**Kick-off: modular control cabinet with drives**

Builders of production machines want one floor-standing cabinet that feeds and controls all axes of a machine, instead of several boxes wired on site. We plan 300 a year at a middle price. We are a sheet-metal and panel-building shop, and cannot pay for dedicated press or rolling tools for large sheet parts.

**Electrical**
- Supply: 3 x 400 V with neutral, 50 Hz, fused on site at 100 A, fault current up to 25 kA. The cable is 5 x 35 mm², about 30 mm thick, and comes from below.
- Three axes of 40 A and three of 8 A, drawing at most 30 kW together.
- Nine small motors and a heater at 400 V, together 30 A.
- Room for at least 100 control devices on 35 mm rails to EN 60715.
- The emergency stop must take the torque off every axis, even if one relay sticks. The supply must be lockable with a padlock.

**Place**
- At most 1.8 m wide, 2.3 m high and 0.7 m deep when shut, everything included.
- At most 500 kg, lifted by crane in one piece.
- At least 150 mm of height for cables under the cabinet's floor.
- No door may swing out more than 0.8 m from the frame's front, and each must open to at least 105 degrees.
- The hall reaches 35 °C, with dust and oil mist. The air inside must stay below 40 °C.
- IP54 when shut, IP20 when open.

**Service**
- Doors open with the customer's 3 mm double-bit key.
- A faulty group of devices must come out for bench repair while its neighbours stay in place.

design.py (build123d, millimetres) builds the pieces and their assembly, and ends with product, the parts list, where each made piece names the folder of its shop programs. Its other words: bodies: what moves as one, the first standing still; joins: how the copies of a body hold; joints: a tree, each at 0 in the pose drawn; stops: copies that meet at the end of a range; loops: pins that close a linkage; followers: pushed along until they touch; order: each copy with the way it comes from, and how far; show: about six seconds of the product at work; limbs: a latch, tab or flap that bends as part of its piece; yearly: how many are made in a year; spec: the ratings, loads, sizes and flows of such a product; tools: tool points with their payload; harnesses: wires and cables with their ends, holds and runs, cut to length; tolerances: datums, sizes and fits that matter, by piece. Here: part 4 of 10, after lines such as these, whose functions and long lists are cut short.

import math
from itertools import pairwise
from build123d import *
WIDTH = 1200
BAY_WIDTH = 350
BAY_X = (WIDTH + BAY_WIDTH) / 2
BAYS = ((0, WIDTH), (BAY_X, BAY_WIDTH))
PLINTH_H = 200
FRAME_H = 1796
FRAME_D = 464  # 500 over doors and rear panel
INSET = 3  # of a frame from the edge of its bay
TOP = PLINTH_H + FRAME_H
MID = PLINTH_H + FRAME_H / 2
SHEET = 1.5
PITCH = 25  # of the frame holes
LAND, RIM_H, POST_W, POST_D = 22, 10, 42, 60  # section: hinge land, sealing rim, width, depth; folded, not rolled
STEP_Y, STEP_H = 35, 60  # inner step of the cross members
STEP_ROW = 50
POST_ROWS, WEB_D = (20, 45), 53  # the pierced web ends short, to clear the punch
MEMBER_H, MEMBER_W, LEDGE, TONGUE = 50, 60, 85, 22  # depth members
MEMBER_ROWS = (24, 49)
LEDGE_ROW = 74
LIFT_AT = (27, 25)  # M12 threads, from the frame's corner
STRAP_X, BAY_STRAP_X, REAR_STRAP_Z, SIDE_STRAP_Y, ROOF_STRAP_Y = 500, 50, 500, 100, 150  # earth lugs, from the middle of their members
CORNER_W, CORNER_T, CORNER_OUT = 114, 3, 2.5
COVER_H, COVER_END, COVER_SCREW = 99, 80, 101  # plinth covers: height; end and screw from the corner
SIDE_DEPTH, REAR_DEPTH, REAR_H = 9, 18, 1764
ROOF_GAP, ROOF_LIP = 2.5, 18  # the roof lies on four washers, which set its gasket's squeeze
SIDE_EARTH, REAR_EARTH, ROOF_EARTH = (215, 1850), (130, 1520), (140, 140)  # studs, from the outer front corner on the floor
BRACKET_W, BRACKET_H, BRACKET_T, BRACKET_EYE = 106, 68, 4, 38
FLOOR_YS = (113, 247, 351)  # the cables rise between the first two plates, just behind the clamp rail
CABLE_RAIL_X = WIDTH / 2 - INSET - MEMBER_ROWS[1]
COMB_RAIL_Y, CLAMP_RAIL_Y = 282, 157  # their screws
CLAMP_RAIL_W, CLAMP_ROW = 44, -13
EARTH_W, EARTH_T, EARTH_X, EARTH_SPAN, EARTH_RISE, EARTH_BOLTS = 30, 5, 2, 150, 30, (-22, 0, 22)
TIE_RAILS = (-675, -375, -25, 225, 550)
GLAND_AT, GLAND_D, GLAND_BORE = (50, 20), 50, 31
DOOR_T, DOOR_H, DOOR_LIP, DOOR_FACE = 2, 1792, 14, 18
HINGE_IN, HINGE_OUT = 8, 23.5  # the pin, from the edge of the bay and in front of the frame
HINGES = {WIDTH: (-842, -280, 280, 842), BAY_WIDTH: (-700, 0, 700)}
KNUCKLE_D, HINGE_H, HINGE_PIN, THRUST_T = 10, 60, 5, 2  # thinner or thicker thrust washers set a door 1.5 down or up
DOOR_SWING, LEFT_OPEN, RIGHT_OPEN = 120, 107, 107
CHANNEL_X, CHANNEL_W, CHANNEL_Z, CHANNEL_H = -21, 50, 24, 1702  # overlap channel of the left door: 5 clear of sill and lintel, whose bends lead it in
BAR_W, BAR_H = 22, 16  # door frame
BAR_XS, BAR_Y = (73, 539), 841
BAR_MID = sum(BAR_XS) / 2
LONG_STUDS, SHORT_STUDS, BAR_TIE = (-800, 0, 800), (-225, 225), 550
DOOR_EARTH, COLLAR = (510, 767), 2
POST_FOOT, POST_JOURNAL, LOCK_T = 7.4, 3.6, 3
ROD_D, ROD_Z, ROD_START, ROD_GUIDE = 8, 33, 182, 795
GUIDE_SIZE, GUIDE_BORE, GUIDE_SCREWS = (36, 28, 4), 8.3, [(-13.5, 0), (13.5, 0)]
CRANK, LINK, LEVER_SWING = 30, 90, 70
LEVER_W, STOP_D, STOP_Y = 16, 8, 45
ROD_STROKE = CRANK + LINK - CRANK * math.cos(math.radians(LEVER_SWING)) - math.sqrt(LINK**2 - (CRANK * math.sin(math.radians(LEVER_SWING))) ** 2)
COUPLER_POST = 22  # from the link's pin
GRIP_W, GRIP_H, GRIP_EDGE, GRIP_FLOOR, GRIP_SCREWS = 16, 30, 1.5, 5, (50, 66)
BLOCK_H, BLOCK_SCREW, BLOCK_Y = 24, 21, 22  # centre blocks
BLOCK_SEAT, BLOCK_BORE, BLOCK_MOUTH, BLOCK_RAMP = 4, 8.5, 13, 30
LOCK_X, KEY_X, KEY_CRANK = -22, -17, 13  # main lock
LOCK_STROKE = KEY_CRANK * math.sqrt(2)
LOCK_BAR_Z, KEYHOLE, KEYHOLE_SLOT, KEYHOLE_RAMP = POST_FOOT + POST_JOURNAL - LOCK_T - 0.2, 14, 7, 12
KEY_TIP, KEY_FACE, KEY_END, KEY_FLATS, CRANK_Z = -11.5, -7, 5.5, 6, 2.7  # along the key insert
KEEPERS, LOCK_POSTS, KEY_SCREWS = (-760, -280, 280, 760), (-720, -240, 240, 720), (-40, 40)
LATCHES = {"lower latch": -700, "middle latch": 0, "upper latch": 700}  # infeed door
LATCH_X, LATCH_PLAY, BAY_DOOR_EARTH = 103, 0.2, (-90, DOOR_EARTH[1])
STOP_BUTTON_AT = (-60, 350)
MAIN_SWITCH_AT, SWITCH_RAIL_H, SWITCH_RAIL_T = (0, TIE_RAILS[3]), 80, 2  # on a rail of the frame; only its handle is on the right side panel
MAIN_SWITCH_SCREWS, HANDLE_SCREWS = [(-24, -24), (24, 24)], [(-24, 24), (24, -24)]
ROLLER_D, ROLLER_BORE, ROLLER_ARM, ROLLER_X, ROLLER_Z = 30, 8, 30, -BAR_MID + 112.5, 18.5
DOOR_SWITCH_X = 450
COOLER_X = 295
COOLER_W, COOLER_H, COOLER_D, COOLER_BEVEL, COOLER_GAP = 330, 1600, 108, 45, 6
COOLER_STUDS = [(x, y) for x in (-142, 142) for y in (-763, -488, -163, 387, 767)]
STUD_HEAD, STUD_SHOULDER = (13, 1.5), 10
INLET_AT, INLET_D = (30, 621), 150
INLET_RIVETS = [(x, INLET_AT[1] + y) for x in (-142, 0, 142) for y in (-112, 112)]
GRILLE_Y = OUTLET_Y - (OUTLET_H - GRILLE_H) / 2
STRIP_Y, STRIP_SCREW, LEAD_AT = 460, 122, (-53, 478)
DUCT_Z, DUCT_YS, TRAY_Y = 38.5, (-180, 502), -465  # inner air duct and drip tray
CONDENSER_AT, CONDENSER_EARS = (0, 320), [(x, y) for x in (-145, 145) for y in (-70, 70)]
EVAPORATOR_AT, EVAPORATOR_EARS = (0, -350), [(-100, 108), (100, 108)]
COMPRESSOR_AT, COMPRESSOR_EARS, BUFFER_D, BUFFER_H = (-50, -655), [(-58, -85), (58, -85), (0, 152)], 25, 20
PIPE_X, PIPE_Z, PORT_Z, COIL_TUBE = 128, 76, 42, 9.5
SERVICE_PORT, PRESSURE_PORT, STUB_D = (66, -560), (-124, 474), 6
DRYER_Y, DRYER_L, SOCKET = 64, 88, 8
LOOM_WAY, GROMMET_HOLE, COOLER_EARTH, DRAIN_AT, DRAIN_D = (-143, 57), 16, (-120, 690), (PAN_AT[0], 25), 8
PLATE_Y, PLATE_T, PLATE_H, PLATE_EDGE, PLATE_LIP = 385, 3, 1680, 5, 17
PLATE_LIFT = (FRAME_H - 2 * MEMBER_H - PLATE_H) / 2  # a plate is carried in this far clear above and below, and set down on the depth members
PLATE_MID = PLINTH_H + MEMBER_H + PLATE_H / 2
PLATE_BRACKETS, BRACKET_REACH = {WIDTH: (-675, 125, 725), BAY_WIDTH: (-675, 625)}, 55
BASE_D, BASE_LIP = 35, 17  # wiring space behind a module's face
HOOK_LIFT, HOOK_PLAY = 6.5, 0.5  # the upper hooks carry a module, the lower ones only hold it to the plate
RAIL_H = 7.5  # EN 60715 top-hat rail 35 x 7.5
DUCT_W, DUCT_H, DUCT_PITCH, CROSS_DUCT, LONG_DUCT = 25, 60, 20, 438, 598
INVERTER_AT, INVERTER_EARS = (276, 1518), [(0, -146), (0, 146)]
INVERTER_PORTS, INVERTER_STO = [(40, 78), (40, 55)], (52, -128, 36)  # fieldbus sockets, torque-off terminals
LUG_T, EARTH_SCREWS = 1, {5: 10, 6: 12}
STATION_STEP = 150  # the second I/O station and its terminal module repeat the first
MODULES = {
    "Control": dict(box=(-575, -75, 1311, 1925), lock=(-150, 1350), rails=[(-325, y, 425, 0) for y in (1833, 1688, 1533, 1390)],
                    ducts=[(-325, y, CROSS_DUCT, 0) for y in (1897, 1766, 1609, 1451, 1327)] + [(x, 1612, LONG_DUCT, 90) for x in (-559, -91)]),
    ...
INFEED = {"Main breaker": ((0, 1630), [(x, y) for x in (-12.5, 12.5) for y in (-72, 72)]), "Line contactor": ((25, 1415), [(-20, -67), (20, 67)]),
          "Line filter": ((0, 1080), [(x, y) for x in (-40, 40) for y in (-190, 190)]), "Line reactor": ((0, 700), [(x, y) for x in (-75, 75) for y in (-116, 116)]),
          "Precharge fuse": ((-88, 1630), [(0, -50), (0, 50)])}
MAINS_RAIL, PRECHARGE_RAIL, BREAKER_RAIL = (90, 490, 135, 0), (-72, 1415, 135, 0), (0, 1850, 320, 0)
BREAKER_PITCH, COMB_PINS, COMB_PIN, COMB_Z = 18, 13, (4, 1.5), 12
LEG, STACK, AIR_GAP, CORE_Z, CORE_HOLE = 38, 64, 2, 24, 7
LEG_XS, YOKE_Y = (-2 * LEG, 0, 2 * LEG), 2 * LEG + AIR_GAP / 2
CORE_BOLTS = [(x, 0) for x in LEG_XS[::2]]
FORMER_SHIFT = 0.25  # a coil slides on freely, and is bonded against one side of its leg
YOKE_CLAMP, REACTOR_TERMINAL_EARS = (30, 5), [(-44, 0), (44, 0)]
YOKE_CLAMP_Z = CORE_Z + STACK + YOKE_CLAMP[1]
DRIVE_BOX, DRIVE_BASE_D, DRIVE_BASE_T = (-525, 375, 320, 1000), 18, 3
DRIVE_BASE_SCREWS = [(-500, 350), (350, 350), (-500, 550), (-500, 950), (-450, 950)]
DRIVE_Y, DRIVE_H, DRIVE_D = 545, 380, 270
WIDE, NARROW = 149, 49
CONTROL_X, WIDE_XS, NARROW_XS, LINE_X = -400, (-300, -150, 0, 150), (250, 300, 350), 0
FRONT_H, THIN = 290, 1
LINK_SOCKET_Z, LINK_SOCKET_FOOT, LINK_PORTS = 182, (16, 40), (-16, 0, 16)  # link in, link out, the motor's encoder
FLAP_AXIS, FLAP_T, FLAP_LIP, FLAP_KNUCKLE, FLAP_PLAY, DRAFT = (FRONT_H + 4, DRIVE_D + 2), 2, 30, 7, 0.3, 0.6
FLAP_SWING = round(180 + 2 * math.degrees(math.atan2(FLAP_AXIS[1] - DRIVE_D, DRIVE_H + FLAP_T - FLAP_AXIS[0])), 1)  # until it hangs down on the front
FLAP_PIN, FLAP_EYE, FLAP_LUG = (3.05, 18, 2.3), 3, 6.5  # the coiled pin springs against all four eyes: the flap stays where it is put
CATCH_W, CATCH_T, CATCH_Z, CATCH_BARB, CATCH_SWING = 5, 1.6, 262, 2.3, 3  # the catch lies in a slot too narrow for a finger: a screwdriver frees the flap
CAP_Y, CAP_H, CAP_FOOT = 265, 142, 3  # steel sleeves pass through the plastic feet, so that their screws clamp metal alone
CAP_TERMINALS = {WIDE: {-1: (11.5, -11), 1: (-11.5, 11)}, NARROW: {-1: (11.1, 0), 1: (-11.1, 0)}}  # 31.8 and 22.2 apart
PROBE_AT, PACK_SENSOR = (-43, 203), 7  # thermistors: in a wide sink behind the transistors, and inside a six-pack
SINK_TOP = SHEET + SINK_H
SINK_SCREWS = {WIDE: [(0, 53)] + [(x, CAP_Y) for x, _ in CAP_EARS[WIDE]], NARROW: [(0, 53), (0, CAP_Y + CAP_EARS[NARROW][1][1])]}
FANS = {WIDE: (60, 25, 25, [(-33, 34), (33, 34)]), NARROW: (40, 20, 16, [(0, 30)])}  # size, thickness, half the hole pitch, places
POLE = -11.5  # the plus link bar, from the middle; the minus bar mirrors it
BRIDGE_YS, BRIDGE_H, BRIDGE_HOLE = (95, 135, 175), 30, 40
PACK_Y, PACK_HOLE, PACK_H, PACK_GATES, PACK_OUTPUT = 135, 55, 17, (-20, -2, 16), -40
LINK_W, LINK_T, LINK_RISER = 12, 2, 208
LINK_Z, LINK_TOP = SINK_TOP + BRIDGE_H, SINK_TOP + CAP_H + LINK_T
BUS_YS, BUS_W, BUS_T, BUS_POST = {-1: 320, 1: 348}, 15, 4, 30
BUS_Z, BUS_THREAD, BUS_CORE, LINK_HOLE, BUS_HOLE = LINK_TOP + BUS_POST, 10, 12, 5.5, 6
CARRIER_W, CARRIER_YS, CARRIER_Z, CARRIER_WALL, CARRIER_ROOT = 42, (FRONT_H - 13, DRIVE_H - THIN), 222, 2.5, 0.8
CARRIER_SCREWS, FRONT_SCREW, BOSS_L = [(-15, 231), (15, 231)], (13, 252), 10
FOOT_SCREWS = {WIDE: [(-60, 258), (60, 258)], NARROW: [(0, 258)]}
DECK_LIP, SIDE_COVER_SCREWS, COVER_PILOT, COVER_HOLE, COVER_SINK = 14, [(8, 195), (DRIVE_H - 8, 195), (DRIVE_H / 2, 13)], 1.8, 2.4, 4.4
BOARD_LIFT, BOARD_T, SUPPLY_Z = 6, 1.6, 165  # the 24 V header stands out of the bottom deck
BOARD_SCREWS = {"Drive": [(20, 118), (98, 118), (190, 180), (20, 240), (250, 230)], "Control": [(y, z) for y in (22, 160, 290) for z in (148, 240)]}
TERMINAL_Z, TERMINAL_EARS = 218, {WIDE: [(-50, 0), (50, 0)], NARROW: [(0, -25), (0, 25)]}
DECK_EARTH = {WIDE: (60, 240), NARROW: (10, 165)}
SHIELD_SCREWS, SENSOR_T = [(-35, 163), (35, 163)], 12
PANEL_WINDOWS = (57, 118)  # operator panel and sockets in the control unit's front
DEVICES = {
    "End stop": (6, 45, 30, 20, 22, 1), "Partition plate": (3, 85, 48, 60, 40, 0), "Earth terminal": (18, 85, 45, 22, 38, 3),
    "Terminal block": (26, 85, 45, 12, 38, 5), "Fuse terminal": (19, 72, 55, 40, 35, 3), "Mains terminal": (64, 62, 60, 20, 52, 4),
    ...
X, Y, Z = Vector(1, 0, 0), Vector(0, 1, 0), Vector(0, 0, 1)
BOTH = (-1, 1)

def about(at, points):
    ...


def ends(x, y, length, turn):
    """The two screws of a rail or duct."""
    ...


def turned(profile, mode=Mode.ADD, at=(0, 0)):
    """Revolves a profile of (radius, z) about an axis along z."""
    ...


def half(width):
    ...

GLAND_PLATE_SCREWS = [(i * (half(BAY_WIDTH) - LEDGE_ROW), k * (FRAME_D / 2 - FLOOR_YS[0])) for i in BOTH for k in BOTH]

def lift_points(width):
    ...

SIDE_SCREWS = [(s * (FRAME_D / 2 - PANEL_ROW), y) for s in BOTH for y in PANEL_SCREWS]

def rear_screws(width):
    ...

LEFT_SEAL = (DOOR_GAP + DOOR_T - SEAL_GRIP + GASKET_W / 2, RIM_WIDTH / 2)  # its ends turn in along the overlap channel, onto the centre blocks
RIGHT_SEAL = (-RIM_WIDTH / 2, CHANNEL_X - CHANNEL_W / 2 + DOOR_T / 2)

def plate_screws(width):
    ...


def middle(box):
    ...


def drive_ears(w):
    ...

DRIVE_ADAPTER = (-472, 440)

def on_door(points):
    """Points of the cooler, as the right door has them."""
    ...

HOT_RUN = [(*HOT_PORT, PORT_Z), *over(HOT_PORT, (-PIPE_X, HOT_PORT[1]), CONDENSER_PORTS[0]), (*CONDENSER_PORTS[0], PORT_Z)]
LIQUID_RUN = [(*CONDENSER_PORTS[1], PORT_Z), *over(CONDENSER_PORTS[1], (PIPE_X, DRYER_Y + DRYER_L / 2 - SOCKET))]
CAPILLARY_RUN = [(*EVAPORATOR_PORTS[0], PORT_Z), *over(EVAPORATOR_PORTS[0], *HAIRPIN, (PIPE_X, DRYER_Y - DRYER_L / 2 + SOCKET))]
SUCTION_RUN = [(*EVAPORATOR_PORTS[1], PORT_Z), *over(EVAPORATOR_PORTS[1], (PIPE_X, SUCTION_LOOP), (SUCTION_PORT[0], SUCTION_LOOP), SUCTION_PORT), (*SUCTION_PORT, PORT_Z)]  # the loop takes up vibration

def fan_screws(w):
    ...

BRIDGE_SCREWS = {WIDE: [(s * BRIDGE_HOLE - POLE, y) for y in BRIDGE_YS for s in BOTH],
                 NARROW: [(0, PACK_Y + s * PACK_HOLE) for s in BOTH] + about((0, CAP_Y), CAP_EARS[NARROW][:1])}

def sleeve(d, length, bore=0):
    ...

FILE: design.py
def make_wave_washer():
    return sleeve(16, 0.5, 8.4)


def make_rivet():
    with BuildPart() as part:
        turned([(0, 2.4), (2.4, 1.7), (3.5, 0), (2, 0), (2, -3.5), (3.5, -3.5), (2.4, -5.2), (0, -5.9)])
    return part.part


# ================================================================ where the copies go, in the order of assembly
PLACES, BODIES, JOINS, GROUPS = {}, {"frame": []}, [], []
JOINTS, STOPS, LOOPS, LIMBS = [], [], [], []
FITTED, ROWS = {}, {}  # the copies of each piece in each unit, and on each rail


def facing(point, way):
    return Plane(point, z_dir=way).location


def plain(vector):
    return [round(v, 6) + 0.0 for v in vector]


class Unit:
    """The cabinet, or a sub-assembly that is built aside, in coordinates of its own."""

    def __init__(self, name, at=Location(), body="frame", steps=None):
        self.name, self.at, self.body, self.steps = name, at, body, [] if steps is None else steps

    def seen(self, at):
        """The same unit in other coordinates."""
        return Unit(self.name, self.at * at, self.body, self.steps)

    def point(self, *point):
        return plain((self.at * Pos(*point)).position)

    def way(self, way):
        return plain((self.at * Pos(way)).position - self.at.position)

    def place(self, piece, places, body=None):
        names = []
        for place in places:
            PLACES.setdefault(piece, []).append(self.at * (place if isinstance(place, Location) else Pos(*place)))
            names.append(f"{piece}-{len(PLACES[piece])}")
        BODIES.setdefault(body or self.body, []).extend(names)
        FITTED.setdefault((self.name, piece), []).extend(names)
        return names

    def step(self, names, way=Z, travel=60, path=None):
        move = {"path": [self.way(leg) for leg in path]} if path else {"from": self.way(way), "travel": travel}
        self.steps.append({"put": names, **(move if self.steps else {})})

    def put(self, piece, places=((0, 0, 0),), way=Z, travel=60, join=None, body=None, path=None):
        names = self.place(piece, places, body)
        self.step(names, way, travel, path)
        JOINS.extend([name, *join] for name in names if join)
        return names

    def screw(self, piece, points, way=Z, travel=30, **words):
        return self.put(piece, [facing(p, way) for p in points], way, travel, **words)

    def take(self, unit, way=Z, travel=60, path=None):
        GROUPS.append({"group": unit.name, "steps": unit.steps})
        self.step(["@" + unit.name], way, travel, path)

    def joint(self, name, kind, at, axis, span=None, on=None, stops=(), **words):
        JOINTS.append({"name": name, "type": kind, "on": on or self.body, "moves": name, "at": self.point(*at), "axis": self.way(axis), **({"range": span} if span else {}), **words})
        STOPS.extend({"joint": name, "at": end, "between": pair} for end, pair in zip(span or (), stops))


def level(points, z):
    return [(x, y, z) for x, y in points]


def on_deck(points, y):
    return [(x, y, z) for x, z in points]


FLIP_X, FLIP_Y, FLIP_Z, UPRIGHT = Rot(180, 0, 0), Rot(0, 180, 0), Rot(0, 0, 180), Location()
ON_PLATE = Pos(0, PLATE_Y, 0) * Rot(90, 0, 0)
cabinet = Unit("cabinet")


def inward(point, way):
    """Coordinates of a door or panel: y up, z into the cabinet."""
    return Plane(point, x_dir=Z.cross(way), z_dir=way).location


def weld_stud(unit, skin, point, way=Z):
    """An earth stud, and its nut over a ring lug."""
    unit.screw("Earth stud", [point], way, join=(skin, "weld"))
    unit.screw("Flange nut", [Vector(point) + way * (COLLAR + LUG_T)], way)


def frame_corners(x, width):
    """Front left, front right, rear left, rear right: x, y and the turn that faces a piece inward."""
    left, right = x - half(width), x + half(width)
    return [(left, 0, UPRIGHT), (right, 0, FLIP_Y), (left, FRAME_D, FLIP_X), (right, FRAME_D, FLIP_Z)]


def build_frame(name, x, width, front, rear):
    unit, posts = Unit(name), frame_corners(x, width)
    ups = [unit.put(piece, [Pos(px, py, MID) * turn])[0] for piece, (px, py, turn) in zip(["Front upright"] * 2 + ["Rear upright"] * 2, posts)]
    for up, (px, py, turn) in zip(ups, posts):
        end = Pos(px, py, MID) * turn
        unit.seen(end).put("Left corner block", [(0, 0, -FRAME_H / 2)], -Z, join=(up, "weld"))
        unit.seen(end).put("Right corner block", [Pos(0, 0, FRAME_H / 2) * FLIP_Y], Z, join=(up, "weld"))
    for (px, _, turn), z, pair in zip(posts, (PLINTH_H, TOP, TOP, PLINTH_H), (ups[::2], ups[1::2]) * 2):
        member, = unit.put("Depth member", [Pos(px, FRAME_D / 2, z) * turn], -X if px > x else X, 100)
        JOINS.extend([member, up, "weld"] for up in pair)
    for (_, py, turn), z, pair in zip(posts, (PLINTH_H, TOP, TOP, PLINTH_H), (ups[:2], ups[:2], ups[2:], ups[2:])):
        member, = unit.put(rear if py else front, [Pos(x, py, z) * turn], Y if py else -Y, 100)
        JOINS.extend([member, up, "weld"] for up in pair)
    unit.welded = len(unit.steps)
    return unit

def fit_plate(unit, piece, x, width, side):
    unit.put(piece, [ON_PLATE * Pos(x, PLATE_MID, 0)], path=[Z * PLATE_LIFT, side * (width + 20)])
    web, row_y = half(width) - POST_W, FRAME_D - POST_ROWS[1]
    for s, turn in ((-1, UPRIGHT), (1, FLIP_Y)):
        unit.put("Plate bracket", [Pos(x + s * web, PLATE_Y + PLATE_T, MID + z) * turn for z in PLATE_BRACKETS[width]], Y, 120)
        unit.screw("Frame screw", [(x + s * (web - PLATE_T), row_y, MID + z + k * PITCH) for z in PLATE_BRACKETS[width] for k in BOTH], X * -s)
    unit.seen(ON_PLATE * Pos(x, 0, 0)).screw("Pan screw M6", level(plate_screws(width), 0))


def fit_tie_rails(unit, x, side, heights):
    rails = unit.put("Tie rail", [Pos(x, FRAME_D / 2, MID + z) * (FLIP_Z if side > 0 else UPRIGHT) for z in heights], X * side)
    unit.screw("Frame screw", [(x + side * SHEET, y, MID + z) for z in heights for y in (POST_ROWS[1], FRAME_D - POST_ROWS[1])], X * side)
    return rails


def fit_rail(unit, run, z, start, devices, screws="Small screw", later=None):
    """Screws a rail on and clips its devices to it, in a row from start, between two end stops."""
    x, y, length, turn = run
    on = unit.seen(Pos(x, y, z) * Rot(0, 0, turn))
    rail, = on.put(f"Rail {length}")
    unit.screw(screws, level(ends(*run), z + 1))
    if turn:  # an upright rail is filled once its module hangs
        on.steps = later
    at = start - (y if turn else x)
    for device in ("End stop", *devices, "End stop"):
        device, _, extra = device.partition(" + ")
        place = [(at + DEVICES[device][0] / 2, 0, RAIL_H)]
        names = on.place(device, place) + (on.place(FITTINGS[device], place) if device in FITTINGS else [])
        on.steps.append({"put": names, "from": on.way(Z), "travel": 420 if turn else 150})
        JOINS.append([names[0], rail, "snap"])
        ROWS.setdefault((unit.name, rail), []).append(names[-1] if names[-1].startswith(device + " plugs") else names[0])
        if extra:
            on.put(extra, [(place[0][0], 0, RAIL_H + DEVICES[device][2])], join=(names[0], "press"))  # plugged into sprung contacts
        at += DEVICES[device][0]


def build_reactor(at):
    """The coils go onto the legs, the yoke is bonded on over the gap, and the whole is varnished."""
    unit = Unit("line reactor", at)
    core, = unit.put("Reactor core", [(0, -YOKE_Y, CORE_Z)])
    for number, x in enumerate(LEG_XS, 1):
        coil = Unit(f"reactor coil {number}", at * Pos(x + FORMER_SHIFT, -AIR_GAP / 2, CORE_Z + STACK / 2) * Rot(90, 0, 0))
        former, = coil.put("Coil former")
        winding, = coil.place("Reactor coil", [UPRIGHT])
        coil.steps.append({"put": [winding], "in_place": "wound"})
        unit.take(coil, Y, 4 * LEG)
        JOINS.extend([[winding, former, "glue"], [former, core, "glue"]])
    gap, = unit.put("Gap strip", [Pos(0, YOKE_Y - LEG / 2, CORE_Z + STACK / 2) * Rot(90, 0, 0)], Y, join=(core, "glue"))
    unit.put("Reactor yoke", [(0, YOKE_Y, CORE_Z)], Y, join=(gap, "glue"))
    for turn in (FLIP_Z, UPRIGHT):
        yoke = unit.seen(turn * Pos(0, YOKE_Y, 0))
        yoke.put("Reactor foot", way=-Z)
        yoke.put("Yoke clamp", [(0, 0, CORE_Z + STACK)])
        yoke.screw("Core bolt", level(CORE_BOLTS, YOKE_CLAMP_Z), travel=100)
        yoke.put("Reactor terminal", [(0, 0, YOKE_CLAMP_Z)])
        yoke.screw("Pan screw M4", level(REACTOR_TERMINAL_EARS, YOKE_CLAMP_Z + 4), travel=60)
    return unit


FITTINGS = {**{name: name + " plugs" for name in ("Relay module", "Safety relay", "Safety controller", "Safety expansion")},
            "Motor protector": "Motor protector knob"}

# ---- plinth and frames
cabinet.put("Plinth corner", [Pos(px, py, PLINTH_H / 2) * turn * Pos(-CORNER_OUT, 0, 0) for bay in BAYS for px, py, turn in frame_corners(*bay)])
main_frame = build_frame("main frame", *BAYS[0], "Cross member", "Rear cross member")
infeed_frame = build_frame("infeed frame", *BAYS[1], "Infeed cross member", "Infeed cross member")
LEDGE_Z, MEMBER_Z = PLINTH_H + SHEET, PLINTH_H + MEMBER_H
for y in FLOOR_YS:
    main_frame.put("Floor plate", [(0, y, LEDGE_Z)], Z, 100)
main_frame.screw("Frame screw", [(s * (half(WIDTH) - LEDGE_ROW), y, LEDGE_Z + SHEET) for y in FLOOR_YS for s in BOTH])
main_frame.put("Cable entry foam", [(0, sum(FLOOR_YS[:2]) / 2, LEDGE_Z)], join=("Floor plate-2", "glue"))
fit_plate(main_frame, "Grid plate", *BAYS[0], -X)
main_frame.put("Baying gasket", [inward((half(WIDTH), FRAME_D / 2, MID), X)], X, join=("Front upright-2", "glue"))
wall_rails = fit_tie_rails(main_frame, -half(WIDTH), -1, TIE_RAILS)
gland_plate = infeed_frame.seen(Pos(BAY_X, FRAME_D / 2, LEDGE_Z))
gland_plate.put("Gland plate", travel=100)
gland_plate.screw("Frame screw", level(GLAND_PLATE_SCREWS, SHEET))
gland_plate.screw("Gland", level([GLAND_AT], SHEET))
gland_plate.screw("Gland nut", level([GLAND_AT], 0), -Z)
fit_plate(infeed_frame, "Infeed plate", *BAYS[1], X)
infeed = infeed_frame.seen(ON_PLATE * Pos(BAY_X, 0, 0))
for name, (at, ears) in INFEED.items():
    if name == "Line reactor":
        reactor = build_reactor(infeed.at * Pos(*at))
        infeed.take(reactor, Z, 420)
    else:
        infeed.put(name, level([at], 0), Z, 420)
    infeed.screw("Pan screw M5", level(about(at, ears), PLATE_T if name == "Line reactor" else 4))
for rail, start, devices in ((MAINS_RAIL, 30, ["Mains earth terminal", "Mains terminal"]), (PRECHARGE_RAIL, -137, ["Time relay", "Contactor", "Precharge resistor"]),
                             (BREAKER_RAIL, -155, ["Earth terminal", *["Motor breaker"] * 2, "Group protector", "Feeder breaker", "Cooler breaker", "Mains sensor"])):
    fit_rail(infeed, rail, 0, start, devices, "Pan screw M5")
comb = Unit(infeed.name, PLACES["Motor breaker"][0], steps=infeed.steps)
comb.put("Comb bar", [(*(-size / 2 for size in DEVICES["Motor breaker"][:2]), COMB_Z)], path=[-Y * 12, Z * 150, X * 15, Z * 270], join=("Motor breaker-1", "press"))  # sprung contacts
switch_rail = Unit("switch rail", inward((BAY_X + half(BAY_WIDTH), FRAME_D / 2, MID), -X) * Pos(*MAIN_SWITCH_AT))
switch_rail.put("Switch rail")
switch_rail.put("Main switch")
switch_rail.screw("Small screw", level(MAIN_SWITCH_SCREWS, -SWITCH_RAIL_T), -Z)
infeed_frame.take(switch_rail, X, 100)
infeed_frame.seen(switch_rail.at).screw("Frame screw", [(s * (FRAME_D / 2 - POST_ROWS[1]), 0, -SWITCH_RAIL_T) for s in BOTH], -Z)
cabinet.take(main_frame)
cabinet.take(infeed_frame, path=[Z * 30, X * 400])
for s in BOTH:
    seats = [(x + px, FRAME_D / 2 + py, PLINTH_H - CORNER_T) for x, width in BAYS for px, py in lift_points(width) if s * py > 0]
    cabinet.screw("Frame bolt", seats, -Z, path=[-Z * 40, Y * -s * 160])
COVERS = [(piece, half(width) + CORNER_OUT, (x, FRAME_D / 2 + s * (FRAME_D / 2 + SHEET)), Y * -s) for piece, (x, width) in zip(("Plinth cover", "Infeed plinth cover"), BAYS) for s in BOTH]
COVERS += [("Side plinth cover", FRAME_D / 2, (x + s * (half(width) + CORNER_OUT + SHEET), FRAME_D / 2), X * -s) for s, (x, width) in zip(BOTH, BAYS)]
for piece, reach, point, way in COVERS:
    face = cabinet.seen(inward((*point, PLINTH_H / 2), way))
    face.put(piece, [(0, s * PLINTH_H / 4, 0) for s in BOTH], -Z)
    face.screw("Black screw", [(i * (reach - COVER_SCREW), k * PLINTH_H / 4, 0) for i in BOTH for k in BOTH], -Z)
ties = cabinet.seen(Pos(WIDTH / 2, FRAME_D / 2, MEMBER_Z))  # at the top, the lifting brackets tie the bays
ties.put("Baying plate", [(0, s * 5 * PITCH, 0) for s in BOTH])
ties.screw("Frame screw", [(i * (INSET + MEMBER_ROWS[0]), k * 5 * PITCH, 3) for i in BOTH for k in BOTH])

# ---- cable rails and earth bar
for piece, y in (("Comb rail", COMB_RAIL_Y), ("Clamp rail", CLAMP_RAIL_Y)):
    cabinet.put(piece, [(0, y, MEMBER_Z)])
    cabinet.screw("Frame screw", [(s * CABLE_RAIL_X, y, MEMBER_Z + SHEET) for s in BOTH])
cabinet.put("Cable clamp", [(0, CLAMP_RAIL_Y + CLAMP_ROW, MEMBER_Z + SHEET)])
cabinet.screw("Frame screw", [(0, CLAMP_RAIL_Y + CLAMP_ROW, MEMBER_Z + SHEET + 4)])
cabinet.put("Earth bar", [(-CABLE_RAIL_X, CLAMP_RAIL_Y, MEMBER_Z)])
cabinet.screw("Earth screw M6", [(-CABLE_RAIL_X, CLAMP_RAIL_Y + s * EARTH_SPAN / 2, MEMBER_Z + EARTH_T) for s in BOTH])
cabinet.screw("Earth bolt", [(EARTH_X - CABLE_RAIL_X, CLAMP_RAIL_Y + y, MEMBER_Z + EARTH_RISE + LUG_T) for y in EARTH_BOLTS[1:]])  # the first thread is spare

# ---- function modules: base, shift along the plate, and for each rail where its row starts and what stands in it
EQUIPMENT = {
    "control module": ("Control", 0, [(-535, ["Earth terminal", *["Terminal block"] * 5, "Partition plate"]),
                                      (-536, [*["Relay module"] * 8, *["Fuse module"] * 4, *["Safety relay"] * 2]),
                                      (-532, ["Terminal block", "Safety controller", *["Safety expansion"] * 2]),
                                      (-537, ["Contactor"] * 6)]),
    "contactor module": ("Contactor", 0, [(-528, ["Contactor", "Contactor + Suppressor"] * 2 + ["Contactor"])]),
    "supply module": ("Supply", 0, [(285, ["Earth terminal", "Power supply", "End stop", "Bus coupler", "Fuse terminal", "Terminal block", "Fuse terminal"])]),
    "inverter module": ("Inverter", 0, [(333, [*["Motor protector"] * 2, "Auxiliary switch", "Earth terminal", "Fuse terminal", *["Relay card"] * 2]),
                                        (333, [*["Contactor"] * 2, *["Load relay"] * 3])]),
    "starter module": ("Starter", 0, [(323, ["Earth terminal", "Partition plate", "Safety relay", "Motor protector", "Contactor + Suppressor", "Relay card"])]),
    "left station": ("Station", 0, [(1526, ["Bus end", "Station head", *["Output module"] * 2, *["Input module"] * 7])]),
    "right station": ("Station", STATION_STEP, [(1526, ["Bus end", "Station head", *["Output module"] * 3, *["Input module"] * 6])]),
    "left terminal module": ("Terminal", 0, [(1224, ["Contactor", "Fuse terminal", "Relay card", "Load relay", *["Safety relay"] * 2, *["Field terminal"] * 2])]),
    "right terminal module": ("Terminal", STATION_STEP, [(1226, ["Motor protector", "Interface module", "Motor starter", "Safety relay", "Field terminal", "Partition plate", "Field terminal"])]),
    "interface module": ("Interface", 0, [(-428, ["Circuit breaker", "Earth terminal", *["Terminal block"] * 3, "Partition plate", *["Fuse terminal"] * 2, "Safety relay",
                                                  "Interface module", *["Relay card"] * 2])]),
}
UNHOOK = [Y * HOOK_LIFT, Z * 40]
lids = []
for name, (base, shift, rows) in EQUIPMENT.items():
    module, layout, later = Unit(name, ON_PLATE * Pos(shift, 0, 0)), MODULES[base], []
    tray, = module.put(base + " base", [(*middle(layout["box"]), 0)])
    for rail, (start, devices) in zip(layout["rails"], rows):
        fit_rail(module, rail, BASE_D, start, devices, later=later)
    for x, y, length, turn in layout.get("ducts", ()):
        piece = "Long duct" if turn else "Cross duct"
        trough, = module.put(piece, [Pos(x, y, BASE_D) * Rot(0, 0, turn)], travel=150)
        module.screw("Small screw", level(ends(x, y, length, turn), BASE_D + 1.5))
        lids.append((piece + " lid", Pos(x, y, BASE_D + DUCT_H) * Rot(0, 0, turn), trough))
    for piece, key in (("Plug adapter", "adapters"), ("Signal adapter", "signal_adapters"), ("Feed terminal", "feeds")):
        if key in layout:
            module.put(piece, [Pos(x, y, BASE_D) * Rot(0, 0, turn) for x, y, turn in layout[key]], travel=150, join=(tray, "snap"))
    if base == "Control":
        wall_mount, = module.put("Tie mount", [Pos(layout["box"][0] + 1, 1870, BASE_D / 2) * Rot(0, -90, 0)], -X, join=(tray, "glue"))
    if base == "Inverter":
        module.step([copy for piece in ("Inverter", "Inverter keypad") for copy in module.place(piece, [(*INVERTER_AT, BASE_D)])], Z, 150)
        module.screw("Small screw", level(layout["pilots"], BASE_D + 4))
        inverter_mount, = module.put("Tie mount", [(INVERTER_AT[0] + INVERTER_PORTS[0][0], 1630, BASE_D + 135)], join=("Inverter-1", "glue"))
    past_upright = [X * -math.copysign(25, edge) for edge in layout["box"][:2] if abs(edge) > half(WIDTH) - POST_W]
    cabinet.seen(ON_PLATE).take(module, path=[*UNHOOK, *past_upright, Z * 400])
    cabinet.seen(module.at).screw("Black screw", [(*layout["lock"], SHEET)], travel=60)
    cabinet.steps += later


# ---- drives
def fit_power_stage(unit, w, size):
    """Fans, heat sink, transistors, capacitor and link bars. The plus screw nearest the capacitor also holds the sense lead."""
    unit.put(size + " fan", [Pos(fx, THIN, fz) * Rot(-90, 0, 0) for fx, fz in FANS[w][3]], path=[Y * 16, Z * 20, X * w])
    unit.screw("Small screw", on_deck(fan_screws(w), 0), -Y)
    unit.put(size + " heat sink", [(0, 0, SHEET)], travel=280)
    unit.screw("Sink screw", level(SINK_SCREWS[w][:1], SINK_TOP), travel=260)
    if w == WIDE:
        unit.screw("Sink probe", level([PROBE_AT], SINK_TOP), travel=220)
        unit.put("IGBT module", [(-POLE, y, SINK_TOP) for y in BRIDGE_YS], travel=220)
        unit.screw("Terminal screw", [(-3 * POLE, y, LINK_Z + LUG_T) for y in BRIDGE_YS], travel=200)
    else:
        unit.put("IGBT pack", [(0, PACK_Y, SINK_TOP)], travel=220)
    unit.put(size + " capacitor", [(0, CAP_Y, SINK_TOP)], travel=220)
    unit.screw("Sleeved sink screw", level(SINK_SCREWS[w][1:], SINK_TOP + CAP_FOOT), travel=260)
    unit.screw("Terminal screw", level(BRIDGE_SCREWS[w] if w == WIDE else BRIDGE_SCREWS[w][:-1], SINK_TOP + CAP_FOOT), travel=220)
    if w == NARROW:
        unit.screw("Capacitor screw", level(BRIDGE_SCREWS[w][-1:], SINK_TOP + CAP_FOOT), travel=220)
    for pole, sign in ((-1, "minus"), (1, "plus")):
        link = Unit(f"{unit.name} {sign} link bar", unit.at)
        bar, = link.put(("short " * (w == NARROW) + sign + " link bar").capitalize(), [(pole * POLE, 0, LINK_Z)])
        link.put("Bus post", [(pole * POLE, BUS_YS[pole], LINK_TOP)], join=(bar, "solder"))  # silver brazed by torch
        unit.take(link, travel=200)
    if w == WIDE:
        unit.put("Snubber", [(0, BRIDGE_YS[1], LINK_Z + LINK_T)], travel=200)
        unit.put("Bleed resistor", [(0, BRIDGE_YS[0], LINK_Z + LINK_T)], travel=200)
    lugs = [(s * POLE, y) for s in BOTH for y in BRIDGE_YS[:2]] + [(POLE, BRIDGE_YS[2])]
    seats = [(s * POLE, y, LINK_Z + LINK_T + LUG_T * ((s * POLE, y) in lugs)) for s in BOTH for y in (BRIDGE_YS if w == WIDE else BRIDGE_YS[2:])]
    unit.screw("Terminal screw", seats + level(about((0, CAP_Y), CAP_TERMINALS[w].values()), LINK_TOP), travel=200)


def build_drive(name, x, w, kind):
    size = "Wide" if w == WIDE else "Narrow"
    unit = Unit(name, ON_PLATE * Pos(x, DRIVE_Y, DRIVE_BASE_D))
    case, = unit.put(kind + " chassis")
    power = kind != "Control"
    card = "Drive" if power else "Control"
    wall = unit.seen(Pos(-w / 2, 0, 0) * Plane.YZ.location)
    wall.put("Board standoff", level(BOARD_SCREWS[card], 0), -Z, 20, (case, "press"))  # self-clinching: the sheet flows into a groove
    if power:
        unit.put("Sink standoff", level(SINK_SCREWS[w], 0), -Z, 40, (case, "press"))  # self-clinching
    floor, = unit.put(size + " bottom deck", way=-Y, join=(case, "weld"))  # spot welds
    weld_stud(unit, floor, *on_deck([DECK_EARTH[w]], 0), -Y)
    lid, = unit.put(size + " top deck", [Pos(0, DRIVE_H, 0) * FLIP_Z], Y, join=(case, "weld"))
    unit.put("Link socket", [Pos(0, DRIVE_H, LINK_SOCKET_Z) * Rot(-90, 0, 0)], Y, join=(lid, "snap"))
    if power:
        wall.put("Board insulator", [(0, 0, SHEET)], join=(case, "glue"))
        fit_power_stage(unit, w, size)
    wall.put(card + " board", [(0, 0, BOARD_LIFT)], path=[Z * 1.5, X * 5, Y * 170])
    wall.screw("Board screw", level(BOARD_SCREWS[card], BOARD_LIFT + BOARD_T), travel=w)
    if power:
        carrier, = unit.put("Bus carrier")
        unit.screw("Small screw", on_deck(CARRIER_SCREWS, DRIVE_H), Y)
        unit.put(size + " current sensor", [Pos(0, THIN, TERMINAL_Z) * Rot(-90, 0, 0)], path=[Y * 20, X * w], join=(floor, "snap"))
        unit.put("Power terminal" if w == WIDE else "Motor plug", [Pos(0, 0, TERMINAL_Z) * Rot(90, 0, 0)], -Y)
        unit.screw("Small screw", on_deck(about((0, TERMINAL_Z), TERMINAL_EARS[w]), -4), -Y)
        if w == WIDE and x != LINE_X:
            unit.put("Shield plate", way=-Y)
            unit.screw("Small screw", on_deck(SHIELD_SCREWS, -SHEET), -Y)
    front, = unit.put(kind + " front")
    unit.screw("Small screw", on_deck(FOOT_SCREWS[w], -THIN), -Y)
    if power:
        unit.screw("Small screw", on_deck([FRONT_SCREW], FRONT_H), Y)
    else:
        unit.screw("Small screw", [(0, DRIVE_H + THIN, CARRIER_SCREWS[0][1])], Y)
        for piece, y in zip(("Operator panel", "Service socket"), PANEL_WINDOWS):
            unit.put(piece, [(0, y, DRIVE_D)], join=(front, "snap"))
    unit.put("Side cover", [(w / 2, 0, 0)], X)
    unit.screw("Cover screw", [(w / 2, y, z) for y, z in SIDE_COVER_SCREWS], X)
    if power:
        cover, = unit.put(size + " flap", [(0, *FLAP_AXIS)], body=name + " flap", path=[Y * CATCH_BARB, Z * 60])
        pin, = unit.screw("Flap pin", [(-FLAP_PIN[1] / 2, *FLAP_AXIS)], X, w, join=(carrier, "press"))
        unit.joint(name + " flap", "hinge", (0, *FLAP_AXIS), X, [0, FLAP_SWING], stops=([cover, case], [cover, front]), holds_by=[pin, cover], after={name + " catch": CATCH_SWING})
        root = (0, CARRIER_YS[1] - CATCH_T / 2, BUS_Z + 1)
        LIMBS.append({"name": name + " catch", "of": carrier, "box": [[-CATCH_W, root[1] - CATCH_T, root[2]], [CATCH_W, DRIVE_H + CATCH_BARB, DRIVE_D]],
                      "at": unit.point(*root), "axis": unit.way(X), "range": [0, CATCH_SWING]})
    return unit


AXES_DRIVEN = [("control unit", CONTROL_X, NARROW, "Control"), *[(name, x, WIDE, "Wide") for name, x in zip(("drive 1", "drive 2", "line module", "drive 3"), WIDE_XS)],
               *[(f"drive {k}", x, NARROW, "Narrow") for k, x in enumerate(NARROW_XS, 4)]]
drive_row = Unit("drive base", ON_PLATE)
drive_row.put("Drive base", [(*middle(DRIVE_BOX), 0)])
drive_row.put("Drive plug adapter", [Pos(*DRIVE_ADAPTER, DRIVE_BASE_D) * Rot(0, 0, 90)], join=("Drive base-1", "snap"))
cabinet.seen(ON_PLATE).take(drive_row, path=[UNHOOK[0], Z * 450])  # the base is hung empty, and the drives follow one by one
cabinet.seen(ON_PLATE).screw("Long black screw", level(DRIVE_BASE_SCREWS, DRIVE_BASE_D))
fronts = cabinet.seen(ON_PLATE * Pos(0, DRIVE_Y, DRIVE_BASE_D))
flap_steps = []
for name, x, w, kind in AXES_DRIVEN:
    drive = build_drive(name, x, w, kind)
    if kind != "Control":  # the flaps go on once the DC bars are screwed down
        flap_steps += drive.steps[-2:]
        del drive.steps[-2:]
    fronts.take(drive, travel=450)
    fronts.screw("Pan screw M6", level(about((x, 0), drive_ears(w)), SHEET))
fronts.put("DC bar", [(pole * POLE, y, BUS_Z) for pole, y in BUS_YS.items()])
fronts.screw("Terminal screw", [(x + pole * POLE, y, BUS_Z + BUS_T) for x in (*WIDE_XS, *NARROW_XS) for pole, y in BUS_YS.items()])
cabinet.steps += flap_steps
fronts.put("Bus end cover", [Pos(NARROW_XS[-1] + NARROW / 2, DRIVE_H - 52, DRIVE_D - 33) * Plane.YZ.location], X, join=("Side cover-8", "glue"))

# ---- duct lids, centre blocks and door switches
for piece, place, trough in lids:
    cabinet.seen(ON_PLATE).put(piece, [place], join=(trough, "snap"), path=[Z * 100, X * 30, Z * 300])
lid_mounts = cabinet.seen(ON_PLATE).put("Tie mount", level([(-95, 1895), (-95, 1690), (-87, 1715), (-87, 1870)], BASE_D + DUCT_H), travel=420, join=("Long duct lid-2", "glue"))
for z, turn in ((PLINTH_H + POST_W, UPRIGHT), (TOP - POST_W, FLIP_Y)):
    sill = cabinet.seen(Pos(-CHANNEL_X, 0, z) * turn)
    holder, = sill.put("Centre block", way=-Y)
    sill.screw("Small screw", [(s * BLOCK_SCREW, BLOCK_Y, BLOCK_SEAT) for s in BOTH])
    sill.put("Centre seal", way=-Y, join=(holder, "glue"))
lintel = cabinet.seen(Pos(0, STEP_Y, TOP - STEP_ROW) * Rot(90, 0, 0))
for s, name in ((-1, "left door switch"), (1, "right door switch")):
    at = (s * DOOR_SWITCH_X, 0, 0)
    pair = lintel.place("Door switch", [at]) + lintel.place("Door switch plunger", [at], name)
    lintel.step(pair)
    lintel.screw("Frame screw", [(at[0] + k * PITCH, 0, 4) for k in BOTH])
    lintel.joint(name, "slide", (at[0], -13, 20), -Z, [0, 5])

# ---- walls, roofs and lifting points
LEFT_EDGE, RIGHT_EDGE, ROOF_Z, UNDER_TOP = -half(WIDTH), BAY_X + half(BAY_WIDTH), TOP + ROOF_GAP, TOP - MEMBER_H
# Each wall, roof and the infeed door is strapped to its frame: the member, the seat of the screw and the way it faces, and the stud
BONDS = {"Infeed door": ("Infeed cross member-2", (BAY_X + BAY_STRAP_X, STEP_Y, TOP - STEP_ROW), -Y, (BAY_X - BAY_DOOR_EARTH[0], DOOR_T - DOOR_FACE, MID + BAY_DOOR_EARTH[1]))}
for edge, s, beam, post, (side, rear, top) in ((LEFT_EDGE, 1, "Depth member-3", "Rear upright-1", ("Left side panel", "Rear panel", "Roof")),
                                               (RIGHT_EDGE, -1, "Depth member-6", "Rear upright-4", ("Right side panel", "Infeed rear panel", "Infeed roof"))):
    BONDS[side] = beam, (edge + s * MEMBER_ROWS[0], FRAME_D / 2 - SIDE_STRAP_Y, UNDER_TOP), -Z, (edge - s * (SIDE_DEPTH - SHEET), *SIDE_EARTH)
    BONDS[rear] = post, (edge + s * POST_W, FRAME_D - POST_ROWS[1], MID + REAR_STRAP_Z), X * s, (edge + s * REAR_EARTH[0], FRAME_D + REAR_DEPTH - SHEET, REAR_EARTH[1])
    BONDS[top] = beam, (edge + s * MEMBER_ROWS[1], FRAME_D / 2 - ROOF_STRAP_Y, UNDER_TOP), -Z, (edge + s * ROOF_EARTH[0], ROOF_EARTH[1], ROOF_Z)
bond_screws = {name: cabinet.screw("Earth screw M6", [Vector(seat) + way * LUG_T], way)[0] for name, (_, seat, way, _) in BONDS.items()}


def bond(unit, skin, way=Z):
    weld_stud(unit, skin, (unit.at.inverse() * Pos(BONDS[unit.name.capitalize()][3])).position, way)


for name, seal, at, screws in [("Left side panel", "Side gasket", inward((LEFT_EDGE - SIDE_DEPTH, FRAME_D / 2, MID), X), SIDE_SCREWS),
                               ("Rear panel", "Rear gasket", inward((0, FRAME_D + REAR_DEPTH, MID), -Y), rear_screws(WIDTH)),
                               ("Infeed rear panel", "Infeed rear gasket", inward((BAY_X, FRAME_D + REAR_DEPTH, MID), -Y), rear_screws(BAY_WIDTH)),
                               ("Right side panel", "Side gasket", inward((RIGHT_EDGE + SIDE_DEPTH, FRAME_D / 2, MID), -X), SIDE_SCREWS)]:
    panel = Unit(name.lower(), at)
    skin, = panel.put(name)
    bond(panel, skin)
    panel.put(seal, [(0, 0, SHEET)], join=(skin, "glue"))
    cabinet.seen(at).take(panel, -Z, 100)
    cabinet.seen(at).screw("Side panel screw" if "side" in name else "Rear panel screw", level(screws, 0), -Z)
switch = cabinet.seen(switch_rail.at * Pos(0, 0, -SIDE_DEPTH))
switch.put("Main switch plate", way=-Z)
switch.screw("Small screw", level(HANDLE_SCREWS, -2), -Z)
handle, = switch.put("Main switch handle", way=-Z, body="main switch")
switch.joint("main switch", "hinge", (0, 0, 0), Z, [0, 90], holds_by=["Main switch-1", handle])
cabinet.put("Roof washer", [(x + px, FRAME_D / 2 + py, TOP) for x, width in BAYS for px, py in lift_points(width)])
for name, (x, width) in zip(("Roof", "Infeed roof"), BAYS):
    lid = Unit(name.lower(), Pos(x, FRAME_D / 2, ROOF_Z))
    skin, = lid.put(name)
    bond(lid, skin, -Z)
    lid.put(name + " gasket", [FLIP_X], -Z, join=(skin, "glue"))
    cabinet.take(lid)
LIFT_YS = (LIFT_AT[1], FRAME_D - LIFT_AT[1])
cabinet.put("Eye bolt", [(x, y, ROOF_Z + SHEET) for x in (LEFT_EDGE + LIFT_AT[0], RIGHT_EDGE - LIFT_AT[0]) for y in LIFT_YS])
cabinet.put("Lifting bracket", [Pos(WIDTH / 2, y, ROOF_Z + SHEET) * turn for y, turn in ((0, UPRIGHT), (FRAME_D, FLIP_Z))])
cabinet.screw("Frame bolt", [(WIDTH / 2 + s * (INSET + LIFT_AT[0]), y, ROOF_Z + SHEET + BRACKET_T) for s in BOTH for y in LIFT_YS])


# ---- doors
def start_door(piece, x, width, side, opened, seal_x):
    """Welds the hinges, strung on a line-up rod, to the finished frame and to the leaf of a door that hangs on that side of its bay."""
    pin = Vector(x + side * (width / 2 - HINGE_IN), -HINGE_OUT, 0)
    swung, hand = Pos(pin) * Rot(0, 0, side * opened) * Pos(-pin), FLIP_Y if side > 0 else UPRIGHT
    door = Unit(piece.lower(), swung * inward((x, -DOOR_FACE, MID), Y), piece.lower())
    door.hinges = [Pos(pin.X, pin.Y, MID + z) * hand for z in HINGES[width]]
    door.frame, door.post = (infeed_frame, "Front upright-4") if x else (main_frame, f"Front upright-{1 + (side > 0)}")
    door.forks = door.frame.place("Hinge fork", door.hinges)
    door.frame.steps.insert(door.frame.welded, {"put": door.forks, "from": plain(-Y), "travel": 60})
    JOINS.extend([fork, door.post, "weld"] for fork in door.forks)
    door.leaf, = door.put(piece)
    door.knuckles = door.put("Hinge knuckle", [door.at.inverse() * swung * hinge for hinge in door.hinges], -Z, join=(door.leaf, "weld"))
    door.side, door.opened, door.seal = side, opened, (piece + " gasket", [(seal_x, 0, DOOR_T)])
    return door


def stiffen(door):
    s = -door.side
    studs = [(s * x, y) for x in BAR_XS for y in LONG_STUDS] + [(s * BAR_MID + x, k * BAR_Y) for k in BOTH for x in SHORT_STUDS]
    earth = [(s * DOOR_EARTH[0], DOOR_EARTH[1])]
    door.put("Bar post", level(studs, DOOR_T), join=(door.leaf, "weld"))
    door.earth, = door.put("Earth stud", level(earth, DOOR_T), join=(door.leaf, "weld"))
    door.put("Spare earth stud", [(x, -y, DOOR_T) for x, y in earth], join=(door.leaf, "weld"))
    door.put(*door.seal, join=(door.leaf, "glue"))
    door.put("Long door bar", [(s * x, 0, DOOR_T) for x in BAR_XS])
    door.put("Short door bar", [Pos(s * BAR_MID, k * BAR_Y, DOOR_T) * Rot(0, 0, 90) for k in BOTH])
    door.put("Flange nut", level(studs, DOOR_T + BAR_H) + level(earth, DOOR_T + COLLAR + LUG_T))


def hang(door, **words):
    cabinet.take(door, -Y, 200, None if door.opened else [X * -3 * door.side, -Y * 200])
    cabinet.put("Hinge washer", [Pos(hinge.position - Z * HINGE_H / 4) for hinge in door.hinges], X * door.side, 20)
    cabinet.put("Hinge pin", [Pos(hinge.position - Z * HINGE_H / 2) for hinge in door.hinges], Z, HINGE_H + 5)
    JOINS.extend([pin, fork, "press"] for pin, fork in zip(cabinet.steps[-1]["put"], door.forks))
    cabinet.joint(door.name, "hinge", door.hinges[0].position, Z * door.side, [-door.opened, DOOR_SWING - door.opened],
                  stops=([door.seal[0] + "-1", door.post], [door.knuckles[0], door.forks[0]]), **words)


# The infeed door has three quarter-turn latches and the stop button
infeed_door = start_door("Infeed door", *BAYS[1], 1, 0, 0)
bond(infeed_door, infeed_door.leaf)
infeed_door.put(*infeed_door.seal, join=(infeed_door.leaf, "glue"))
for name, y in LATCHES.items():
    case, = infeed_door.put("Latch housing", [(LATCH_X, y, 0)], -Z)
    infeed_door.put("Panel nut", [(LATCH_X, y, DOOR_T)])
    tongue, = infeed_door.put("Latch tongue", [Pos(LATCH_X, y, 0) * Rot(0, 0, -90)], body=name)
    infeed_door.joint(name, "hinge", (LATCH_X, y, 0), Z, [0, 90], holds_by=[case, tongue])
infeed_door.step(infeed_door.place("Stop button body", level([STOP_BUTTON_AT], 0)) + infeed_door.place("Stop button", level([STOP_BUTTON_AT], 0), "stop button"), -Z)
infeed_door.put("Panel nut", level([STOP_BUTTON_AT], DOOR_T))
infeed_door.joint("stop button", "slide", (*STOP_BUTTON_AT, 0), Z, [0, 4])
stop_mount, = infeed_door.put("Tie mount", [(-75, 240, DOOR_T)], join=(infeed_door.leaf, "glue"))
hang(infeed_door, after={"right door": -RIGHT_OPEN})

# The left door shuts first; a toggle lever throws its two rods and rests at dead centre.
left_door = start_door("Left door", *BAYS[0], -1, LEFT_OPEN, sum(LEFT_SEAL) / 2)
toggle = left_door.seen(Pos(CHANNEL_X, 0, CHANNEL_Z))
LOCK_Z = ROD_Z - CHANNEL_Z - LOCK_T / 2
TOGGLE_POSTS = [(0, k * (CRANK + LINK + COUPLER_POST)) for k in (0, 1, -1)]
posts = toggle.put("Guide post", level(TOGGLE_POSTS, 0), join=(left_door.leaf, "weld"))
lever_stop, = toggle.put("Stop pin", [((LEVER_W + STOP_D) / 2, STOP_Y, 0)], join=(left_door.leaf, "weld"))
left_door.screw("Keeper", [(LOCK_X, y, CHANNEL_Z - DOOR_T) for y in KEEPERS], -Z, join=(left_door.leaf, "weld"))
stiffen(left_door)
linkage = Unit("toggle linkage", toggle.at * Pos(0, 0, LOCK_Z), "lever")
sides = [(name, linkage.seen(turn), post) for name, turn, post in (("upper", UPRIGHT, posts[1]), ("lower", FLIP_Z, posts[2]))]
for name, arm, post in sides:
    arm.coupler, = arm.put("Rod coupler", [(0, CRANK + LINK, 0)], body=name + " rod")
    arm.screw("Push rod", [(0, ROD_START, LOCK_T / 2)], Y, join=(arm.coupler, "weld"), body=name + " rod")
lever, = linkage.put("Toggle lever")
linkage.joint("lever", "hinge", (0, 0, 0), Z, [0, LEVER_SWING], "left door", [[lever, lever_stop], ["Rod coupler-1", posts[1]]], holds_by=["Wave washer-1", lever])
for name, arm, post in sides:
    arm.put("Toggle link", [(0, CRANK, -LOCK_T - 0.5)], -Z, body=name + " link")
    arm.put("Link pin", [(0, CRANK, 0)], -Z, join=(lever, "stake"))
    arm.put("Link pin", [(0, CRANK + LINK, 0)], -Z, join=(arm.coupler, "stake"), body=name + " rod")
    arm.joint(name + " link", "hinge", (0, CRANK, -2), Z)
    arm.joint(name + " rod", "slide", (0, ROD_GUIDE, LOCK_T / 2), -Y, [0, round(ROD_STROKE, 2)], "left door", [[arm.coupler, post]] * 2)
    LOOPS.append({"between": [name + " link", name + " rod"], "at": arm.point(0, CRANK + LINK, -2), "axis": arm.way(Z)})
toggle.take(linkage)
toggle.put("Wave washer", [(0, 0, LOCK_Z + LOCK_T)])
toggle.put("Guide nut", level(TOGGLE_POSTS, POST_FOOT + POST_JOURNAL))
toggle.put("Lever grip", [(0, 0, LOCK_Z + LOCK_T)], body="lever")

toggle.screw("Pan screw M4", [(0, y, LOCK_Z + LOCK_T + GRIP_FLOOR) for y in GRIP_SCREWS], body="lever")
for s in BOTH:
    toggle.put("Rod guide", [(0, s * ROD_GUIDE, 0)], Y * s, 130)
    toggle.screw("Small screw", level(about((0, s * ROD_GUIDE), GUIDE_SCREWS), GUIDE_SIZE[2]))
hang(left_door, after={"lever": LEVER_SWING})

# The right door covers it and locks to it at four points.
right_door = start_door("Right door", *BAYS[0], 1, RIGHT_OPEN, sum(RIGHT_SEAL) / 2)
posts = right_door.put("Guide post", [(LOCK_X, y, DOOR_T) for y in LOCK_POSTS], join=(right_door.leaf, "weld"))
stiffen(right_door)
right_door.put("Lock housing", [(KEY_X, 0, 0)], -Z)
right_door.screw("Pan screw M4", [(KEY_X, y, DOOR_T) for y in KEY_SCREWS])
key = right_door.seen(Pos(KEY_X, 0, 0) * Rot(0, 0, 135))
key.put("Key insert", way=-Z, body="key")
spring, = key.put("Wave washer", [(0, 0, DOOR_T + 0.2)])
crank = Unit("lock crank", key.at * Pos(0, 0, CRANK_Z), "key")
arm, = crank.put("Lock crank")
crank.put("Crank pin", [(KEY_CRANK, 0, 0)], join=(arm, "press"))
key.take(crank)
key.screw("Pan screw M4", [(0, 0, CRANK_Z + LOCK_T)], body="key")
bar, = right_door.put("Lock bar", [(LOCK_X, 0, DOOR_T + LOCK_BAR_Z)], body="lock bar")
right_door.put("Guide nut", [(LOCK_X, y, DOOR_T + POST_FOOT + POST_JOURNAL) for y in LOCK_POSTS])
key.joint("key", "hinge", (0, 0, 0), Z, [0, 90], stops=[[bar, posts[0]]] * 2, holds_by=[spring, arm])
right_door.joint("lock bar", "slide", (LOCK_X, 0, DOOR_T + LOCK_BAR_Z), -Y, [0, round(LOCK_STROKE, 2)], stops=[[bar, posts[0]]] * 2)
LOOPS.append({"type": "slot", "between": ["lock bar", "key"], "at": key.point(KEY_CRANK, 0, DOOR_T + LOCK_Z + 1), "axis": key.way(Z), "along": right_door.way(X)})
ride = Unit("ride-up roller", right_door.at * Pos(ROLLER_X, -BAR_Y, DOOR_T + BAR_H), "right door")
bracket, = ride.put("Roller bracket")
ride.screw("Roller", [(ROLLER_ARM + 0.2, 0, ROLLER_Z)], X, body="roller")
ride.screw("Roller axle", [(ROLLER_ARM, 0, ROLLER_Z)], X, join=(bracket, "stake"))
ride.joint("roller", "hinge", (35, 0, ROLLER_Z), X)
right_door.take(ride)
right_door.screw("Frame screw", [(ROLLER_X + s * PITCH / 2, -BAR_Y, DOOR_T + BAR_H + LOCK_T) for s in BOTH])
inlet = Unit("air inlet", right_door.at * Pos(-COOLER_X, INLET_AT[1], DOOR_T), "right door")
cover, = inlet.put("Inlet plate")
inlet.put("Inlet ring", [(-INLET_AT[0], 0, SHEET)], join=(cover, "weld"))  # spot welds
right_door.take(inlet)
right_door.screw("Rivet", level(on_door(INLET_RIVETS), DOOR_T + SHEET))
door_mount, = right_door.put("Tie mount", [Pos(-420, STRIP_Y - 30, DOOR_T) * Rot(0, 0, 90)], join=(right_door.leaf, "glue"))

cooler = Unit("cooler", right_door.at * Pos(-COOLER_X, 0, -COOLER_GAP) * FLIP_Y, "right door")
back, = cooler.put("Cooler back")
cooler.put("Cooler stud", [Pos(x, y, SHEET + STUD_HEAD[1]) * FLIP_X for x, y in COOLER_STUDS], travel=25, join=(back, "weld"))
cooler.put("Outlet grille", [(0, GRILLE_Y, -THIN)], -Z, join=(back, "weld"))  # spot welds
cooler.put("Cooler partition", travel=120, join=(back, "weld"))
cooler.put("Drip shelf", [(0, TRAY_Y, 0)], travel=120, join=(back, "weld"))
weld_stud(cooler, back, (*COOLER_EARTH, SHEET))


def fit_in_cooler(piece, at, z, ears):
    cooler.put(piece, [(*at, z)], travel=120)
    cooler.screw("Small screw", level(about(at, ears), z + 4))


fit_in_cooler("Condenser", CONDENSER_AT, DUCT_Z, CONDENSER_EARS)
fit_in_cooler("Evaporator", EVAPORATOR_AT, SHEET, EVAPORATOR_EARS)
compressor = cooler.seen(Pos(*COMPRESSOR_AT, SHEET))
compressor.put("Compressor buffer", level(COMPRESSOR_EARS, 0), travel=120)
compressor.screw("Buffer screw", level(COMPRESSOR_EARS, -SHEET), -Z)
compressor.put("Compressor", travel=120)
compressor.put("Flange nut", level(COMPRESSOR_EARS, BUFFER_H + 4))
dryer = Unit("liquid line", cooler.at, "right door")
dryer.screw("Filter dryer", [(PIPE_X, DRYER_Y, PIPE_Z)], Y)
dryer.put("Liquid pipe", LIQUID_RUN[:1], Y, join=("Filter dryer-1", "solder"))  # all pipes are brazed by torch
dryer.put("Capillary", CAPILLARY_RUN[:1], -Y, join=("Filter dryer-1", "solder"))
cooler.take(dryer, travel=80)
cooler.put("Hot gas pipe", HOT_RUN[:1], travel=80, join=("Compressor-1", "solder"))
cooler.put("Suction pipe", SUCTION_RUN[:1], travel=80, join=("Compressor-1", "solder"))
JOINS += [[tube + "-1", coil + "-1", "solder"] for tube, coil in (("Hot gas pipe", "Condenser"), ("Liquid pipe", "Condenser"), ("Capillary", "Evaporator"), ("Suction pipe", "Evaporator"))]
cooler.put("Service valve", level([SERVICE_PORT], PORT_Z), join=("Compressor-1", "solder"))
cooler.put("Pressure switch", level([PRESSURE_PORT], PORT_Z), join=("Condenser-1", "solder"))
# Foam, rubber and plastics go in once the circuit is brazed, leak tested, evacuated and charged with 0.5 kg of R513A through the service valve.
for y, way, shelf in ((TRAY_Y - SHEET, Y, "Drip shelf-1"), (DUCT_YS[0] + SHEET, -Y, "Cooler partition-1"), (DUCT_YS[1] - SHEET, Y, "Cooler partition-1")):
    cooler.screw("Shelf grommet", on_deck([LOOM_WAY], y), way, 10, join=(shelf, "snap"))
